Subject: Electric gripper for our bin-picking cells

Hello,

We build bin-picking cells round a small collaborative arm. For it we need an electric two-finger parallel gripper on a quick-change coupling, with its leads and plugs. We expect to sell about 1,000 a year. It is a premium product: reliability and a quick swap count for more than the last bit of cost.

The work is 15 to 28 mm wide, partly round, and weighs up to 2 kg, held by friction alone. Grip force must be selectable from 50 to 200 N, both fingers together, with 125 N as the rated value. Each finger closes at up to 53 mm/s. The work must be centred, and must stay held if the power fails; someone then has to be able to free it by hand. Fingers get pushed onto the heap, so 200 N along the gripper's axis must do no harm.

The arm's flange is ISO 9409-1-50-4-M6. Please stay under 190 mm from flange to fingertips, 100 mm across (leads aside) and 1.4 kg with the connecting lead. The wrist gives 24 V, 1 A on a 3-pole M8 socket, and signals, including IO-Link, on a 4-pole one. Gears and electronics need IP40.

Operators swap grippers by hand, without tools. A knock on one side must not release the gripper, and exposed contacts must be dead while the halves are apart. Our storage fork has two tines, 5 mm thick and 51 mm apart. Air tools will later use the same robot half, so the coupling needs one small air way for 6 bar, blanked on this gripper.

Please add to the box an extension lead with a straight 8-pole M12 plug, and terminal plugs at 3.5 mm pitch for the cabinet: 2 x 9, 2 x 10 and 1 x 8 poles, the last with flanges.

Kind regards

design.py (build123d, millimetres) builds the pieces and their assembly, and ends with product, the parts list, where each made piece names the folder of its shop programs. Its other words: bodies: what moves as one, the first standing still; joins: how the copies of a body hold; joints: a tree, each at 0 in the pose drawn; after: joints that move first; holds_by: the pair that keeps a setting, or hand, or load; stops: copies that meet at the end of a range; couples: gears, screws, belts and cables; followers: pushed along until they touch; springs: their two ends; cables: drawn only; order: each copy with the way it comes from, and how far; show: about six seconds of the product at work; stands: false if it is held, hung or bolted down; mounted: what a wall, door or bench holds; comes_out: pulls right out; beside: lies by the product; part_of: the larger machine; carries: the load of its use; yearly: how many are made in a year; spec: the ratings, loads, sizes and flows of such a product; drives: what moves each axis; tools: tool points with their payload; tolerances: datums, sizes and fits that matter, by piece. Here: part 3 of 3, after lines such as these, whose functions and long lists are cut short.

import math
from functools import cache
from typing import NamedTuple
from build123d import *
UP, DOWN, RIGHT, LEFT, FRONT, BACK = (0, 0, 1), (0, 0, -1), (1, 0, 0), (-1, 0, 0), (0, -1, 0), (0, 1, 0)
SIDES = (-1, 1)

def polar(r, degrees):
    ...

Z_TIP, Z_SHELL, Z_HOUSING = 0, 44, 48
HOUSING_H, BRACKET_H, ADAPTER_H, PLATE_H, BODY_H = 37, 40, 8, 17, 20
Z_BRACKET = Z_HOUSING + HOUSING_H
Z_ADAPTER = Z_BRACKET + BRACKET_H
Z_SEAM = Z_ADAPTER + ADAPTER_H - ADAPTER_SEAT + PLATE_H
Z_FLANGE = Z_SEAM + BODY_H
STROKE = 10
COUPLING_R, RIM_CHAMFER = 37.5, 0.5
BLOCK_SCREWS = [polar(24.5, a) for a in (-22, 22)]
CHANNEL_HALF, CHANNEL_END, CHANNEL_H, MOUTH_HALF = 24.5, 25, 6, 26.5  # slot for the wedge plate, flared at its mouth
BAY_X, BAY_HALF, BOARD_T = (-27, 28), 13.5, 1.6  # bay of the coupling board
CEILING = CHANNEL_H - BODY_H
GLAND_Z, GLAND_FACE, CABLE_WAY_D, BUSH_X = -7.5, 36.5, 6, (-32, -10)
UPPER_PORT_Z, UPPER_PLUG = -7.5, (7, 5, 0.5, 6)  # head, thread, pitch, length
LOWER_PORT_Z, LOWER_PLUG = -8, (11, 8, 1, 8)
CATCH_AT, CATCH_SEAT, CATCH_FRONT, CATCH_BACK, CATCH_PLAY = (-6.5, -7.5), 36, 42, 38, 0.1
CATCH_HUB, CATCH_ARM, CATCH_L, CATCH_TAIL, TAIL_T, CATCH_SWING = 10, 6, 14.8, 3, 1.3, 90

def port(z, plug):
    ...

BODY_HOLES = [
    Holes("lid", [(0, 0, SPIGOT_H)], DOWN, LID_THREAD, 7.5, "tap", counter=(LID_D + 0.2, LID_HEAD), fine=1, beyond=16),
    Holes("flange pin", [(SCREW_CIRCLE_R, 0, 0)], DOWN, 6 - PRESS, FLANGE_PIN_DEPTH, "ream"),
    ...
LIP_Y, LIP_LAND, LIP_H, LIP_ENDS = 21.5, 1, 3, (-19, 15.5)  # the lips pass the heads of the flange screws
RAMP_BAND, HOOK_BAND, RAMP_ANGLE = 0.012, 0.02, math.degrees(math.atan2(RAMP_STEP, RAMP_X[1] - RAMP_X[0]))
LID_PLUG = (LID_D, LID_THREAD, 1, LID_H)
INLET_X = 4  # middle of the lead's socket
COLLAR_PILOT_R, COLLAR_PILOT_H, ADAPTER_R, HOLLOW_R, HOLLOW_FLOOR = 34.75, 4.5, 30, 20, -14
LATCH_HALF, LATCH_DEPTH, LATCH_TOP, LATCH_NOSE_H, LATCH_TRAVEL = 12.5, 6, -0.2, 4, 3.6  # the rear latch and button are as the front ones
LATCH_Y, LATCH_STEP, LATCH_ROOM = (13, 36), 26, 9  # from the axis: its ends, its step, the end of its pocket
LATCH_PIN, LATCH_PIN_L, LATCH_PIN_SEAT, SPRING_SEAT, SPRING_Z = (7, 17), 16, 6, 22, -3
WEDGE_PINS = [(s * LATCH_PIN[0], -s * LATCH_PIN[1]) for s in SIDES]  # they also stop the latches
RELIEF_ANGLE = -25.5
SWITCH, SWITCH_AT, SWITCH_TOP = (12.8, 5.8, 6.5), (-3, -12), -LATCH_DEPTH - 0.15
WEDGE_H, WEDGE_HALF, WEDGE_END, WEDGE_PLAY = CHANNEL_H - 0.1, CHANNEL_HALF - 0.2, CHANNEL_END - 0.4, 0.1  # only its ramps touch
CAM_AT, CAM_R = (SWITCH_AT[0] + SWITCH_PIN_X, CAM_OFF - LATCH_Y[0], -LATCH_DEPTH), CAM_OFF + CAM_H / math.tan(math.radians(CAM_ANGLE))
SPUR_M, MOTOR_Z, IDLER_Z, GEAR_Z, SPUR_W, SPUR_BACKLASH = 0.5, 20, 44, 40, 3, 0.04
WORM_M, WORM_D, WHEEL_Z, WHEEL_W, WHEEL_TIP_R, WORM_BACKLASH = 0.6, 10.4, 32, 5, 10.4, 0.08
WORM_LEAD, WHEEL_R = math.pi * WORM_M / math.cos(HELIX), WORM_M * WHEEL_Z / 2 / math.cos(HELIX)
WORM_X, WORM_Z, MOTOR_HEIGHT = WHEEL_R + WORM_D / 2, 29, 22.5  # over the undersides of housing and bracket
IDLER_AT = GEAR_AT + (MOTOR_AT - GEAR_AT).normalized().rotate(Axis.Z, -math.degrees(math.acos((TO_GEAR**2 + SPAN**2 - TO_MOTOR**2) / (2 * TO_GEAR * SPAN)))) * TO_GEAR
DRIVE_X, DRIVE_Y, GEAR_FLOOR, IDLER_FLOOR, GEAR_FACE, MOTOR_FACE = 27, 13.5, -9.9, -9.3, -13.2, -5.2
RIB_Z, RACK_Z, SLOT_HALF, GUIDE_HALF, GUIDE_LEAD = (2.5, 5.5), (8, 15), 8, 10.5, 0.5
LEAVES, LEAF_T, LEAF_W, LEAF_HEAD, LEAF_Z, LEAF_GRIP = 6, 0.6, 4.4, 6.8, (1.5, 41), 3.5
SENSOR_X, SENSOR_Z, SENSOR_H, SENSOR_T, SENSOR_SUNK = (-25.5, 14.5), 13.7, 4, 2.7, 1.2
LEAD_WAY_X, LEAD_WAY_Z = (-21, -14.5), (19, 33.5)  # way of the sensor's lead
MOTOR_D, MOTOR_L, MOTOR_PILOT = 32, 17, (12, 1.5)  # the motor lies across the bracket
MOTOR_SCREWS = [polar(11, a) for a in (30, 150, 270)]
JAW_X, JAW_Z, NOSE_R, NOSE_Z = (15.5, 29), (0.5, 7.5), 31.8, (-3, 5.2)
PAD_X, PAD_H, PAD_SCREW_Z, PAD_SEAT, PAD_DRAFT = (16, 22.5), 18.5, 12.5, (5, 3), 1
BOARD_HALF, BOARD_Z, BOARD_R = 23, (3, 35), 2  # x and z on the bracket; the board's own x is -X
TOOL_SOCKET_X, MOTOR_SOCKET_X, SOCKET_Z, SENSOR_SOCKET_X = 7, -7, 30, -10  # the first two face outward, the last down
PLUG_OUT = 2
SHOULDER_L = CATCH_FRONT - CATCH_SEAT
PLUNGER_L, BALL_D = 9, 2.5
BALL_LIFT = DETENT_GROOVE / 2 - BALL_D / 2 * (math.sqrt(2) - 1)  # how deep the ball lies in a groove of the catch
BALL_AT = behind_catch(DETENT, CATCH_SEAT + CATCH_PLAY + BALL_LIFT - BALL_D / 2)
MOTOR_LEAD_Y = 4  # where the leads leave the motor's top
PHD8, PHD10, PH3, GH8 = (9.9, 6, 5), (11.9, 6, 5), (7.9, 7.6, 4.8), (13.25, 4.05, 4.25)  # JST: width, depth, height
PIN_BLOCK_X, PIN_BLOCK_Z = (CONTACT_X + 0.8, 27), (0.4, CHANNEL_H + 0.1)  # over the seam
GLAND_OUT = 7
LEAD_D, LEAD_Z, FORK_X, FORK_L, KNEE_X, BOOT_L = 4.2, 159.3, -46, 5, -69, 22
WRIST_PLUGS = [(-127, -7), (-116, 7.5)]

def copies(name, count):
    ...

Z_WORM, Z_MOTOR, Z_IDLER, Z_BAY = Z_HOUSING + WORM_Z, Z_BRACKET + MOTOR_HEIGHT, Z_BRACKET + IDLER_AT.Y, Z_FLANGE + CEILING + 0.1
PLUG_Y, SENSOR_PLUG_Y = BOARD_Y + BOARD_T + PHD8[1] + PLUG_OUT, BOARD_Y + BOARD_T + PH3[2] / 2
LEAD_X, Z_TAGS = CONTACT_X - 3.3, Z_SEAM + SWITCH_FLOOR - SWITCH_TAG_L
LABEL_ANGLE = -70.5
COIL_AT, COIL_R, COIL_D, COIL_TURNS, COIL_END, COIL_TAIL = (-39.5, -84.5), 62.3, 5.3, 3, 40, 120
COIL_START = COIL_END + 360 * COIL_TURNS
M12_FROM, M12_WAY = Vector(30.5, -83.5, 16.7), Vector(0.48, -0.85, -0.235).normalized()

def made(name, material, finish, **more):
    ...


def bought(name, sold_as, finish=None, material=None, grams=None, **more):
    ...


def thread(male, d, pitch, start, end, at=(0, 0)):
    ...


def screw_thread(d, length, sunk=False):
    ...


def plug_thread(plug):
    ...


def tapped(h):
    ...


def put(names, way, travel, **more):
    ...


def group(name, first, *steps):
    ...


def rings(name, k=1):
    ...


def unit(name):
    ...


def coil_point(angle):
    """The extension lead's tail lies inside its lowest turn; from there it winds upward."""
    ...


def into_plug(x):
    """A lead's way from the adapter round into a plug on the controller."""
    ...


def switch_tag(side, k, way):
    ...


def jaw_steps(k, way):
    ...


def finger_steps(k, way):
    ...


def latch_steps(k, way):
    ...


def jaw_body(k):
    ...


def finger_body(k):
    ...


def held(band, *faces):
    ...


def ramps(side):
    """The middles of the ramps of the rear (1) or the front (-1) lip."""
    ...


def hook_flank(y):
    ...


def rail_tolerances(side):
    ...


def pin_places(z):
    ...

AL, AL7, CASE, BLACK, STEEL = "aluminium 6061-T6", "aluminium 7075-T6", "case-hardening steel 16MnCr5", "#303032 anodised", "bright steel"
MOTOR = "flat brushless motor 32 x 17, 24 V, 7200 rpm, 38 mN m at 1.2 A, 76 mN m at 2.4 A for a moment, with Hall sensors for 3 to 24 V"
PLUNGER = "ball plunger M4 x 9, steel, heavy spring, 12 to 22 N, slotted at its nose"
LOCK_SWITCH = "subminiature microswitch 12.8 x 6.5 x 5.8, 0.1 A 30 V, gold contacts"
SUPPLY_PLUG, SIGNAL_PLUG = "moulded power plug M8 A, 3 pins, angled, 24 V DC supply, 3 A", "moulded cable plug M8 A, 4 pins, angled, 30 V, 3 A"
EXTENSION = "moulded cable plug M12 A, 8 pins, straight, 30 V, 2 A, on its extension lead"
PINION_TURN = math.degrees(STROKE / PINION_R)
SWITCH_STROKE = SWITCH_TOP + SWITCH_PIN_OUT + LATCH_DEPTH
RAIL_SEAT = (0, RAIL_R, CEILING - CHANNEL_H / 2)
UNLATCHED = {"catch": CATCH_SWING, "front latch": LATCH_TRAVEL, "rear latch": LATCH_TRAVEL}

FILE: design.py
COIL = [["robot half", coil_point(a), list(Vector(coil_point(a - 1)) - Vector(coil_point(a + 1)))] for a in range(COIL_START + COIL_TAIL, COIL_END - 1, -30)]

product = {
    "name": "Electric parallel gripper on a quick-change coupling",
    "yearly": 1000,
    "pieces": {
        **made("Robot body", AL, BLACK, threads=[tapped(BODY_HOLES[0]), tapped(port(UPPER_PORT_Z, UPPER_PLUG))]),
        **made("Rail", "alloy steel 42CrMo4", "blackened steel"),
        **made("Front rail", "alloy steel 42CrMo4", "blackened steel"),
        **made("Lid", AL, "#f2f2f2 paint", threads=plug_thread(LID_PLUG)),
        **made("Upper plug", "brass C360", "nickel", threads=plug_thread(UPPER_PLUG)),
        **made("Lower plug", "brass C360", "nickel", threads=plug_thread(LOWER_PLUG)),
        **made("Safety catch", "alloy steel 42CrMo4", "blackened steel"),
        **made("Coupling board", "FR4", "green plastic"),
        **made("Tool plate", AL, BLACK, threads=[tapped(port(LOWER_PORT_Z, LOWER_PLUG))]),
        **made("Wedge plate", AL7, BLACK),
        **made("Latch", "alloy steel 42CrMo4", "nickel"),
        **made("Release button", AL, "#5a5b5f anodised"),
        **made("Latch spring", "spring steel", STEEL),
        **made("Adapter", AL, "aluminium"),
        **made("Centring sleeve", "stainless steel 303", "stainless steel"),
        **made("Motor bracket", AL7, BLACK),
        **made("Drive housing", AL7, BLACK),
        **made("Motor pinion", "alloy steel 42CrMo4", STEEL),
        **made("Idler gear", "brass C360", "brass"),
        **made("Worm gear", "alloy steel 42CrMo4", STEEL),
        **made("Worm", CASE, STEEL),
        **made("Worm wheel", "phosphor bronze", "bronze"),
        **made("Pinion shaft", CASE, STEEL),
        **made("Torsion leaf", "spring steel", "blackened spring steel"),
        **made("Gear cover", "stainless steel 304", "stainless steel"),
        **made("End plate", "alloy steel 42CrMo4", "blackened steel"),
        **made("Controller board", "FR4", "green plastic"),
        **made("Jaw", CASE, "blackened steel"),
        **made("Finger carrier", "stainless steel 303", "stainless steel"),
        **made("Finger", AL7, "aluminium"),
        **made("Pad", "TPU", "#2c2c2e plastic"),
        **made("Collar", "PC-ABS", "#e6e7ea plastic"),
        **made("Shell", "PC-ABS", "#e6e7ea plastic"),
        **made("Window", "acrylic", "black plastic"),
        **made("Dust seal", "foam", "black rubber"),
        **bought("Flange pin", "ISO2338 6x12"),
        **bought("Latch pin", "ISO2338 3x16"),
        **bought("Stop pin", "ISO2338 2x6"),
        **bought("Dowel", "ISO2338 3x8"),
        **bought("Idler axle", "ISO2338 3x6"),
        # Screws and screw plugs go in with medium threadlocker; those that clamp plastics have a dry locking patch.
        **bought("Flange screw", "ISO4762 M6x14", "zinc steel", hosted=True),
        **bought("Tie screw", "ISO4762 M3x50"),
        **bought("Carrier screw", "ISO4762 M2.5x6"),
        **bought("Board screw", "ISO4762 M2.5x6"),
        **bought("Pad screw", "ISO4762 M2.5x8", "zinc steel"),
        **bought("Shell screw", "ISO4762 M2x6"),
        **bought("Cover screw", "ISO7380 M2.5x5"),
        **bought("Pin block screw", "ISO10642 M3x18", "zinc steel"),
        **bought("Motor screw", "ISO10642 M3x8"),
        **bought("Wedge screw", "ISO10642 M4x12", "zinc steel"),
        **bought("Tool screw", "ISO10642 M4x30", "zinc steel"),
        **bought("Blanking screw", "ISO4026 M4x4", "zinc steel"),
        **bought("Rail screw", "countersunk socket screw DIN 7991 M4 x 18", "zinc steel", "steel", threads=screw_thread(4, 18, True)),
        **bought("Post screw", "countersunk screw DIN 965 M2.5 x 12", "zinc steel", "steel", threads=screw_thread(2.5, 12, True)),
        **bought("Button screw", "countersunk screw DIN 965 M2.5 x 6", "zinc steel", "steel", threads=screw_thread(2.5, 6, True)),
        **bought("End plate screw", "countersunk screw DIN 965 M2.5 x 6", "zinc steel", "steel", threads=screw_thread(2.5, 6, True)),
        **bought("Finger screw", "low head socket screw DIN 7984 M4 x 10", "zinc steel", "steel", threads=screw_thread(4, 10)),
        **bought("Catch screw", "low head shoulder screw 4 x 6, M3", "stainless steel", "stainless steel", threads=[thread(True, 3, 0.5, -SHOULDER_L, -SHOULDER_L - 5)]),
        **bought("Detent", PLUNGER, "blackened steel", "steel", 0.5, threads=screw_thread(4, PLUNGER_L)),
        **bought("Detent ball", PLUNGER, STEEL, "steel"),
        **bought("Lock switch", LOCK_SWITCH, "black plastic", "PBT", 0.5),
        **bought("Lock switch pin", LOCK_SWITCH, "white plastic", "PBT"),
        **bought("Board post", "solder-on threaded spacer M2.5 x 3", "tin", "steel", threads=[thread(False, 2.5, 0.45, 0, 3)]),
        **bought("Circlip", "bore circlip DIN 472 13 x 1, groove 13.6 x 1.1", "blackened spring steel", "spring steel", 0.448),
        **bought("Air seal", "ORING 3x1"),
        **bought("Collar seal", "ORING 67x1.5"),
        **bought("Magnet", "MAGNET 3x2"),
        **{f"{name} bearing {ring}": {"bought": f"BEARING {size}"} for name, size in (("Idler", 683), ("Front", 684), ("Shaft", 688), ("Thrust", 695)) for ring in ("inner", "outer")},
        **bought("Motor stator", MOTOR, "aluminium", "steel", 45, threads=[thread(False, 3, 0.5, 0, 5, p) for p in MOTOR_SCREWS]),
        **bought("Motor rotor", MOTOR, STEEL, "steel", 20),
        **bought("Position sensor", "magnetic position sensor for a groove, 40 mm, 24 V, 0 to 10 V out", "black plastic", "PA6", 2),
        **bought("Pin block", "spring contact block, 8 pins of 1.4 mm stroke, pitch 1.5, 30 V, 2 A, with two M3 inserts", "black plastic", "PBT", 3,
                 threads=[thread(False, 3, 0.5, *PIN_BLOCK_Z, p) for p in BLOCK_SCREWS]),
        **bought("Contact pads", "contact block, 8 gold pads, pitch 1.5, 30 V, 2 A, with lead", "black plastic", "PBT", 2),
        **bought("Inlet socket", "socket JST GH, 8 poles, side entry, 1 A a pole", "white plastic", "PA6", 0.3),
        **bought("Inlet plug", "plug JST GH, 8 poles, 1 A a pole", "white plastic", "PBT", 0.2),
        **bought("Hall switch", "Hall switch SOT-23, 3 to 24 V, closes at 3 to 12 mT", "black plastic", "PBT", 0.01),
        **bought("Tool socket", "socket JST PHD, 8 poles, top entry, 3 A", "white plastic", "PA6", 0.4),
        **bought("Tool plug", "plug JST PHD, 8 poles, 3 A", "white plastic", "PA6", 0.3),
        **bought("Motor socket", "socket JST PHD, 10 poles, top entry, 3 A", "white plastic", "PA6", 0.5),
        **bought("Motor plug", "plug JST PHD, 10 poles, 3 A", "white plastic", "PA6", 0.4),
        **bought("Sensor socket", "socket JST PH, 3 poles, side entry, 2 A", "white plastic", "PA6", 0.3),
        **bought("Sensor plug", "plug JST PH, 3 poles, 2 A", "white plastic", "PA6", 0.2),
        **bought("Gland", "cable gland M8 x 1, cable 3 to 5 mm", "black plastic", "PA6", 2, threads=[thread(True, 8, 1, 0, -4)]),
        **bought("Cable bush", "cable bush 6 x 4.8 x 22, nylon", "white plastic", "nylon"),
        **bought("Name plate", "self-adhesive aluminium label, blank", "aluminium", "aluminium"),
        **bought("Rating label", "self-adhesive polyester label, blank", "#b4b2b0 plastic", "PET"),
        **bought("Key foil", "self-adhesive polyester dot, 8 mm", "#e6e7ea plastic", "PET"),
        **bought("Lead fork", "moulded Y splice connector, 8 cores, 30 V, 3 A", "black plastic", "TPU", 0.5),
        **bought("Supply plug", SUPPLY_PLUG, "black plastic", "TPU", 4),
        **bought("Supply plug nut", SUPPLY_PLUG, "nickel", "brass", 3),
        **bought("Supply plug insert", SUPPLY_PLUG, "black plastic", "PA6", 1),
        **bought("Signal plug", SIGNAL_PLUG, "black plastic", "TPU", 4),
        **bought("Signal plug nut", SIGNAL_PLUG, "nickel", "brass", 3),
        **bought("Signal plug insert", SIGNAL_PLUG, "#3f9c45 plastic", "PA6", 1),
        **bought("Extension plug", EXTENSION, "#58b458 plastic", "TPU", 7),
        **bought("Extension plug nut", EXTENSION, "nickel", "zinc", 7),
        **bought("Extension plug insert", EXTENSION, "black plastic", "PA6", 2),
        **bought("Input terminal plug", "push-in terminal plug, 2 x 9 poles, pitch 3.5, 160 V, 8 A", "#86c886 plastic", "PA6", 11),
        **bought("Output terminal plug", "push-in terminal plug, 2 x 10 poles, pitch 3.5, 160 V, 8 A", "#86c886 plastic", "PA6", 12),
        **bought("Supply terminal plug", "terminal plug with flanges, 8 poles, pitch 3.5, 160 V, 8 A", "#3a3a3e plastic", "PA6", 6),
    },
    "bodies": {
        "robot half": ["Robot body-1"],
        "catch": ["Safety catch-1"],
        "detent ball": ["Detent ball-1"],
        "gripper": [
            "Magnet-2",
            *[f"{name}-1" for name in (
                "Tool plate", "Wedge plate", "Contact pads", "Air seal", "Collar seal", "Lower plug", "Blanking screw", "Adapter", "Motor bracket", "Drive housing",
                "Motor stator", "Idler bearing inner", "Idler axle", "Front bearing outer", "Thrust bearing outer", "Circlip", "Gear cover", "Position sensor",
                "Controller board", "Tool socket", "Tool plug", "Motor socket", "Motor plug", "Sensor socket", "Sensor plug", "Collar", "Shell", "Window",
                "Dust seal", "Rating label", "Key foil")],
            *[copy for name, count in (
                ("Latch spring", 2), ("Latch pin", 2), ("Lock switch", 2), ("Wedge screw", 2), ("Tool screw", 4), ("Dowel", 2), ("Tie screw", 4), ("Centring sleeve", 2),
                ("Motor screw", 3), ("Shaft bearing outer", 2), ("Cover screw", 3), ("End plate", 2), ("End plate screw", 4),
                ("Board screw", 4), ("Shell screw", 4)) for copy in copies(name, count)]],
        "front latch": ["Latch-1", "Release button-1", "Button screw-1"],
        "rear latch": ["Latch-2", "Release button-2", "Button screw-2"],
        "front switch": ["Lock switch pin-1"],
        "rear switch": ["Lock switch pin-2"],
        "right jaw": jaw_body(1) + finger_body(1),
        "left jaw": jaw_body(2) + finger_body(2),
        "pinion": ["Pinion shaft-1", "Worm wheel-1", *copies("Torsion leaf", LEAVES), *copies("Shaft bearing inner", 2)],
        "worm": ["Worm-1", "Worm gear-1", "Front bearing inner-1", "Thrust bearing inner-1"],
        "idler": ["Idler gear-1", "Idler bearing outer-1"],
        "rotor": ["Motor rotor-1", "Motor pinion-1"],
    },
    "joins": [
        *[[a, b, "press"] for a, b in (
            ("Flange pin-1", "Robot body-1"), ("Cable bush-1", "Robot body-1"), ("Latch pin-1", "Tool plate-1"), ("Latch pin-2", "Tool plate-1"), ("Dowel-1", "Adapter-1"),
            ("Dowel-2", "Drive housing-1"), ("Dowel-3", "Finger carrier-1"), ("Dowel-4", "Finger carrier-2"), ("Idler axle-1", "Motor bracket-1"),
            ("Stop pin-1", "Robot body-1"), ("Shaft bearing inner-1", "Pinion shaft-1"), ("Shaft bearing inner-2", "Worm wheel-1"))],
        *[[rings(name)[0], shaft, "press"] for name, shaft in (("Idler", "Idler axle-1"), ("Front", "Worm-1"), ("Thrust", "Worm-1"))],
        *[[a, b, "glue"] for a, b in (
            ("Magnet-1", "Jaw-1"), ("Magnet-2", "Wedge plate-1"), ("Motor pinion-1", "Motor rotor-1"), ("Worm gear-1", "Worm-1"), ("Idler bearing outer-1", "Idler gear-1"), ("Position sensor-1", "Drive housing-1"),
            ("Dust seal-1", "Drive housing-1"), ("Name plate-1", "Robot body-1"), ("Rating label-1", "Shell-1"), ("Key foil-1", "Shell-1"), ("Window-1", "Shell-1"),
            ("Lock switch-1", "Tool plate-1"), ("Lock switch-2", "Tool plate-1"), ("Shaft bearing outer-2", "Motor bracket-1"))],
        *[[f"{name}-1", "Coupling board-1", "solder"] for name in ("Inlet socket", "Pin block", "Board post", "Hall switch")],
        *[[f"{name} socket-1", "Controller board-1", "solder"] for name in ("Tool", "Motor", "Sensor")],
        *[[f"{name} plug-1", f"{name} socket-1", "press"] for name in ("Inlet", "Tool", "Motor", "Sensor")],  # their own locks hold them, and let go by hand
        ["Circlip-1", "Drive housing-1", "snap"],
    ],

    "joints": [
        {"name": "catch", "type": "hinge", "on": "robot half", "moves": "catch", "at": [CATCH_AT[0], -CATCH_BACK, Z_FLANGE + CATCH_AT[1]], "axis": BACK,
         "range": [0, CATCH_SWING], "holds_by": ["Detent ball-1", "Safety catch-1"]},
        {"name": "detent", "type": "slide", "on": "robot half", "moves": "detent ball", "at": list(Vector(BALL_AT) + (0, 0, Z_FLANGE)), "axis": BACK, "range": [0, BALL_LIFT]},
        {"name": "coupling", "type": "slide", "on": "robot half", "moves": "gripper", "at": [0, 0, Z_SEAM], "axis": LEFT, "range": [0, 70], "comes_out": True,
         "after": UNLATCHED, "holds_by": ["Latch-1", "Front rail-1"]},
        {"name": "front latch", "type": "slide", "on": "gripper", "moves": "front latch", "at": [0, -SPRING_SEAT, Z_SEAM + SPRING_Z], "axis": BACK,
         "range": [0, LATCH_TRAVEL], "after": {"catch": CATCH_SWING}},
        {"name": "rear latch", "type": "slide", "on": "gripper", "moves": "rear latch", "at": [0, SPRING_SEAT, Z_SEAM + SPRING_Z], "axis": FRONT, "range": [0, LATCH_TRAVEL]},
        *[{"name": name, "type": "slide", "on": "gripper", "moves": name, "at": [s * CAM_AT[0], s * SWITCH_AT[1], Z_SEAM + SWITCH_TOP], "axis": DOWN, "range": [0, SWITCH_STROKE]}
          for name, s in (("front switch", 1), ("rear switch", -1))],
        {"name": "grip", "type": "slide", "on": "gripper", "moves": "right jaw", "at": [JAW_X[0], 0, Z_HOUSING + RACK_Z[0]], "axis": LEFT, "range": [0, STROKE]},
        {"name": "left jaw", "type": "slide", "on": "gripper", "moves": "left jaw", "at": [-JAW_X[0], 0, Z_HOUSING + RACK_Z[0]], "axis": RIGHT, "range": [0, STROKE]},
        {"name": "pinion", "type": "hinge", "on": "gripper", "moves": "pinion", "at": [0, 0, Z_WORM], "axis": DOWN},
        {"name": "worm", "type": "hinge", "on": "gripper", "moves": "worm", "at": [WORM_X, 0, Z_WORM], "axis": BACK},
        {"name": "idler", "type": "hinge", "on": "gripper", "moves": "idler", "at": [IDLER_AT.X, GEAR_FACE + SPUR_W / 2, Z_IDLER], "axis": BACK},
        {"name": "rotor", "type": "hinge", "on": "gripper", "moves": "rotor", "at": [0, 0, Z_MOTOR], "axis": BACK},
    ],
    "couples": [
        {"follows": "pinion", "drive": "grip", "ratio": PINION_TURN / STROKE, "between": ["Pinion shaft-1", "Jaw-1"]},
        {"follows": "left jaw", "drive": "pinion", "ratio": STROKE / PINION_TURN, "between": ["Jaw-2", "Pinion shaft-1"]},
        {"follows": "worm", "drive": "pinion", "ratio": WHEEL_Z, "between": ["Worm-1", "Worm wheel-1"]},
        {"follows": "idler", "drive": "worm", "ratio": -GEAR_Z / IDLER_Z, "between": ["Idler gear-1", "Worm gear-1"]},
        {"follows": "rotor", "drive": "idler", "ratio": -IDLER_Z / MOTOR_Z, "between": ["Motor pinion-1", "Idler gear-1"]},
    ],
    "followers": [
        {"joint": "detent", "between": ["Detent ball-1", "Safety catch-1"], "toward": -1},
        *[{"joint": joint, "between": [f"Lock switch pin-{k}", f"Latch-{k}"], "toward": -1} for k, joint in ((1, "front switch"), (2, "rear switch"))],
    ],
    "stops": [
        {"joint": "grip", "at": 0, "between": ["Jaw-1", "End plate-1"]},
        {"joint": "grip", "at": STROKE, "between": ["Jaw-1", "End plate-2"]},
        {"joint": "coupling", "at": 0, "between": ["Wedge plate-1", "Rail-1"]},
        *[{"joint": "catch", "at": at, "between": ["Safety catch-1", "Stop pin-1"]} for at in (0, CATCH_SWING)],
        *[{"joint": joint, "at": at, "between": [f"Latch-{k}", stop]} for k, joint, rail in ((1, "front latch", "Front rail-1"), (2, "rear latch", "Rail-1"))
          for at, stop in ((0, rail), (LATCH_TRAVEL, f"Latch pin-{k}"))],
    ],
    "springs": [{"copy": f"Latch spring-{k}", "from": ["gripper", [0, s * LATCH_ROOM, Z_SEAM + SPRING_Z]], "to": [body, [0, s * SPRING_SEAT, Z_SEAM + SPRING_Z]]}
                for k, s, body in ((1, -1, "front latch"), (2, 1, "rear latch"))],
    # Both jaws summed: 38 mN m rated, through 64 : 1 on a pinion of 5 mm radius, at 26% (greased worm 37, spurs and racks 90, guides 79), give 126 N.
    # The 200 N take 60 mN m; the motor's 76 reach them down to 21%, and free a jaw that is gripping. The worm holds without power, and the leaves keep the force.
    # The controller reads the force as the leaves' twist, the Hall count against the position sensor, and brakes to it within 20 ms.
    "drives": [{"joint": "grip", "by": ["Motor stator-1", "Motor rotor-1"], "rated": 125, "peak": 200, "speed": 53}],
    "tools": [{"on": "Pad-1", "at": [PAD_X[0], 0, Z_TIP + PAD_H / 2], "payload_kg": 2}],
    # Rails: 24 V, 1 A from the arm's wrist, by the 3-pole plug, the coupling board's fuse and soft-start switch, two pins and pads a pole and the brown lead,
    # to the controller's fuse and diode; 3.3 V, 30 mA from the controller's regulator, for processor, transceiver and Hall sensors. The robot's stop circuit cuts the 24 V.
    # Motor (2.4 A peak a phase): three-phase bridge, 2.5 A, by the red lead and its 3 A plug; its Hall sensors by the white lead. No brake: the worm locks.
    # Position sensor: 24 V and an analogue input, by the sensor lead. Open, close and C/Q ("gripped", or IO-Link): the 4-pole plug, the pins and the grey lead.
    # The coupling board cuts these three pins, and the one that senses the lock, until its Hall switch senses the magnet in the wedge plate.
    "cables": [
        {"d": LEAD_D, "finish": "black rubber", "through": [
            ["robot half", [INLET_X - GH8[1] / 2 - PLUG_OUT, 0, Z_BAY + BOARD_T + 2.6], LEFT], ["robot half", [BUSH_X[1], 0, Z_FLANGE + GLAND_Z], LEFT],
            ["robot half", [-GLAND_FACE - GLAND_OUT, 0, Z_FLANGE + GLAND_Z], LEFT], ["robot half", [FORK_X, 0, Z_FLANGE + GLAND_Z], LEFT]]},
        *[{"d": LEAD_D, "finish": "black rubber", "through": [
            ["robot half", [FORK_X - FORK_L, y / 6, Z_FLANGE + GLAND_Z], [-1, y / 18, 0]], ["robot half", [KNEE_X, y, LEAD_Z], LEFT], ["robot half", [x + BOOT_L, y, LEAD_Z], LEFT]]}
          for x, y in WRIST_PLUGS],
        *[{"d": 1.2, "finish": finish, "through": [
            ["gripper", [LEAD_X + s * 1.2, 0, Z_SEAM], DOWN], ["gripper", [LEAD_X + s * 1.2 - 2, 0, Z_SEAM + HOLLOW_FLOOR + 2], [-0.25, 0, -1]],
            ["gripper", [TOOL_SOCKET_X + 2 + s * 1.2, 8, Z_ADAPTER + 5], [-0.2, 1, -0.25]], *into_plug(TOOL_SOCKET_X + s * 1.2)]}
          for s, finish in zip(SIDES, ("brown plastic", "grey plastic"))],
        *[{"d": 1.2, "finish": finish, "through": [
            ["gripper", [s * 1.5, MOTOR_LEAD_Y, Z_MOTOR + MOTOR_D / 2], UP], ["gripper", [MOTOR_SOCKET_X / 2 + s * 1.5, 10, Z_ADAPTER + 4.5], [-0.5, 1, 0]],
            *into_plug(MOTOR_SOCKET_X + s * 1.5)]} for s, finish in zip(SIDES, ("red plastic", "white plastic"))],
        {"d": 0.8, "finish": "blue plastic", "through": [
            ["gripper", [LEAD_X, -2, Z_SEAM], DOWN], ["gripper", [LEAD_X - 2, -2, Z_SEAM + HOLLOW_FLOOR], [-0.2, 0, -1]],
            ["gripper", [7.5, -7, Z_TAGS - 4], [-1, -1, 0]], switch_tag(1, 2, UP)]},
        {"d": 0.8, "finish": "blue plastic", "through": [switch_tag(1, 0, DOWN), ["gripper", [-5, -1, Z_TAGS - 5], [0.3, 1, 0]], switch_tag(-1, 2, UP)]},
        {"d": 0.8, "finish": "blue plastic", "through": [switch_tag(-1, 0, DOWN), *into_plug(TOOL_SOCKET_X - 3.2)]},
        {"d": 1.2, "finish": "black rubber", "through": [
            ["gripper", [sum(LEAD_WAY_X) / 2, -DRIVE_Y - 0.7, Z_HOUSING + SENSOR_Z + SENSOR_H / 2], UP], ["gripper", [sum(LEAD_WAY_X) / 2, -DRIVE_Y - 0.7, Z_HOUSING + LEAD_WAY_Z[0]], UP],
            ["gripper", [sum(LEAD_WAY_X) / 2, -8, Z_HOUSING + LEAD_WAY_Z[0] + 7], [0, 1, 0.2]], ["gripper", [LEAD_WAY_X[1] - 2, DRIVE_Y, Z_HOUSING + LEAD_WAY_Z[1] - 3], [0.3, 1, 0.2]],
            ["gripper", [SENSOR_SOCKET_X, SENSOR_PLUG_Y, Z_BRACKET + BOARD_Z[0] - PLUG_OUT], UP]]},
        {"d": COIL_D, "finish": "black rubber", "through": [*COIL, ["robot half", list(M12_FROM), list(M12_WAY)]]},
    ],
    "order": [
        {"put": ["Drive housing-1"]},
        *jaw_steps(1, RIGHT), *jaw_steps(2, LEFT), put("Dust seal-1", UP, 32),
        # Pinion and worm are built on the bench, each with its bearings. Both jaws stand against their end plates as the pinion goes in, which times them.
        group("pinion", "Pinion shaft-1", put(rings("Shaft", 1), UP, 20), put("Worm wheel-1", UP, 15), put(rings("Shaft", 2), UP, 10),
              *[put(leaf, UP, 45) for leaf in copies("Torsion leaf", LEAVES)]),
        put("@pinion", UP, 40),
        group("worm", "Worm-1", put(rings("Front"), FRONT, 12), put(rings("Thrust"), BACK, 8)),
        put("@worm", BACK, 32, lead=WORM_LEAD, at=[WORM_X, 0, Z_WORM]), put("Circlip-1", BACK, 6),
        put("Worm gear-1", FRONT, 8), put("Dowel-2", UP, 8),
        group("bracket", "Motor bracket-1", put("Idler axle-1", FRONT, 12)), put("@bracket", UP, 20),
        group("motor", ["Motor stator-1", "Motor rotor-1"], put("Motor pinion-1", FRONT, 6)),
        put("@motor", BACK, 35), put(copies("Motor screw", 3), FRONT, 15),
        group("idler", "Idler gear-1", put(rings("Idler"), FRONT, 6)), put("@idler", FRONT, 8),
        put("Gear cover-1", FRONT, 5), put(copies("Cover screw", 3), FRONT, 8), put("Position sensor-1", FRONT, 5),
        put(copies("Centring sleeve", 2), UP, 5), put("Adapter-1", UP, 8), put(copies("Tie screw", 4), UP, 58), put("Dowel-1", UP, 8),
        group("tool half", "Tool plate-1", put("Lower plug-1", RIGHT, 12), put("Blanking screw-1", (*polar(1, RELIEF_ANGLE), 0), 8), put("Air seal-1", UP, 4),
              put("Collar seal-1", DOWN, 5), put(copies("Latch pin", 2), UP, 15), *latch_steps(1, FRONT), *latch_steps(2, BACK), put("Contact pads-1", UP, 5),
              put("Wedge plate-1", UP, 10), put("Magnet-2", UP, 5), put(copies("Wedge screw", 2), UP, 15)),
        put("@tool half", UP, 12), put(copies("Tool screw", 4), UP, 35),
        group("controller", "Controller board-1", put(["Tool socket-1", "Motor socket-1", "Sensor socket-1"], BACK, 5)),
        put("@controller", BACK, 10), put(copies("Board screw", 4), BACK, 15), put(["Tool plug-1", "Motor plug-1"], BACK, 12), put("Sensor plug-1", DOWN, 8),
        put("Collar-1", DOWN, 115), put("Shell-1", DOWN, 95), put(copies("Shell screw", 4), DOWN, 10),
        put("Rating label-1", RIGHT, 5), put("Key foil-1", BACK, 5), put("Window-1", FRONT, 5),
        *finger_steps(1, RIGHT), *finger_steps(2, LEFT),
        group("robot half", "Robot body-1",
              put("Flange pin-1", UP, 10), put(copies("Flange screw", 4), DOWN, 35), put("Upper plug-1", RIGHT, 10),
              put("Cable bush-1", LEFT, 32), put("Gland-1", LEFT, 8), put("Name plate-1", (*polar(1, LABEL_ANGLE), 0), 8),
              group("contacts", "Coupling board-1", put("Pin block-1", DOWN, 5), put(["Inlet socket-1", "Board post-1", "Hall switch-1"], UP, 5), put("Inlet plug-1", LEFT, 5)),
              put("@contacts", DOWN, 20), put([*copies("Pin block screw", 2), "Post screw-1"], UP, 25), put("Lid-1", UP, 10),
              # The rails are pushed outward against their seats while their screws are tightened.
              put(["Rail-1", "Front rail-1"], DOWN, 12), put(copies("Rail screw", 6), UP, 25),
              put("Stop pin-1", FRONT, 8), put(["Detent-1", "Detent ball-1"], FRONT, 12)),
        # In use the robot half is screwed to the arm first, and the gripper is slid into it
        put("@robot half", RIGHT, 85, aside={
            **{f"{name}-{k}": [0, s * LATCH_TRAVEL, 0] for name in ("Latch", "Release button", "Button screw") for k, s in ((1, 1), (2, -1))},
            **{pin: [0, 0, -SWITCH_STROKE] for pin in copies("Lock switch pin", 2)}}),
        put("Safety catch-1", FRONT, 12, turn={"at": [CATCH_AT[0], 0, Z_FLANGE + CATCH_AT[1]], "axis": BACK, "angle": CATCH_SWING}),
        put("Catch screw-1", FRONT, 15), put("Lead fork-1", UP, 10),
        *[put(unit(name), UP, 10) for name in ("Supply plug", "Signal plug", "Extension plug")],
        put([f"{name} terminal plug-1" for name in ("Input", "Output", "Supply")], UP, 20),
    ],
    "show": [
        {"move": {"grip": STROKE}, "seconds": 0.8}, {"move": {"grip": 0}, "seconds": 0.8}, {"move": {"catch": CATCH_SWING}, "seconds": 0.5},
        {"move": {"front latch": LATCH_TRAVEL, "rear latch": LATCH_TRAVEL}, "seconds": 0.3}, {"move": {"coupling": 65}, "seconds": 0.9}, {"move": {"coupling": 0}, "seconds": 0.9},
        {"move": {"front latch": 0, "rear latch": 0}, "seconds": 0.3}, {"move": {"catch": 0}, "seconds": 0.5},
        {"move": {"grip": STROKE}, "seconds": 0.6}, {"move": {"grip": 0}, "seconds": 0.6},
    ],
    "tolerances": {
        "Robot body": {"datums": [(COUPLING_R - 2, 0, -BODY_H), RAIL_SEAT],
                       "features": [*held(RAMP_BAND, (0, CHANNEL_HALF, CEILING)), {"at": RAIL_SEAT, "size": "JS8"}]},
        "Rail": rail_tolerances(1),
        "Front rail": rail_tolerances(-1),
        "Wedge plate": {"datums": [(0, 0, 0), *[(*p, WEDGE_H / 2) for p in WEDGE_PINS]], "features": [*ramps(1), *ramps(-1), *pin_places(WEDGE_H / 2)]},
        "Tool plate": {"datums": [(0, 0, 0), *[(*p, -LATCH_DEPTH - LATCH_PIN_SEAT / 2) for p in WEDGE_PINS]],
                       "features": [*held(HOOK_BAND, *[(LATCH_HALF, s * SPRING_SEAT, SPRING_Z) for s in SIDES]), *pin_places(-LATCH_DEPTH - LATCH_PIN_SEAT / 2)]},
        "Latch": {"datums": [(0, -SPRING_SEAT, -LATCH_DEPTH), (LATCH_HALF, -SPRING_SEAT, SPRING_Z)],
                  "features": held(HOOK_BAND, (-LATCH_HALF, -SPRING_SEAT, SPRING_Z), *[(s * hook_flank(LIP_Y), -LIP_Y, LIP_LAND) for s in SIDES])},
    },
    "stands": False,
    "part_of": "collaborative robot arm",
    "mounted": ["Robot body-1", *copies("Flange screw", 4)],
    # On the arm the two angled plugs are screwed into the wrist's sockets; the rest lies in the box
    "beside": [*unit("Supply plug"), *unit("Signal plug"), *unit("Extension plug"), "Input terminal plug-1", "Output terminal plug-1", "Supply terminal plug-1"],
    "carries": [{"on": ["Finger-1", "Finger-2"], "newtons": 200}],
    "spec": {
        "grams": 1200,  # an estimate: 0.85 kg of gripper, 0.30 of robot half, and the plugs
        "volts": 24, "watts": 24,
        "ip": 40,  # of gears and electrics; the ways of the jaws are open below
        "mates": [["Robot body-1", "PCD 50"]],
        "loads": [{"on": "Finger-1", "newtons": 100, "way": RIGHT, "at": [PAD_X[1], 0, Z_TIP + PAD_H / 2]},
                  {"on": "Finger-2", "newtons": 100, "way": LEFT, "at": [-PAD_X[1], 0, Z_TIP + PAD_H / 2]}],
    },
}
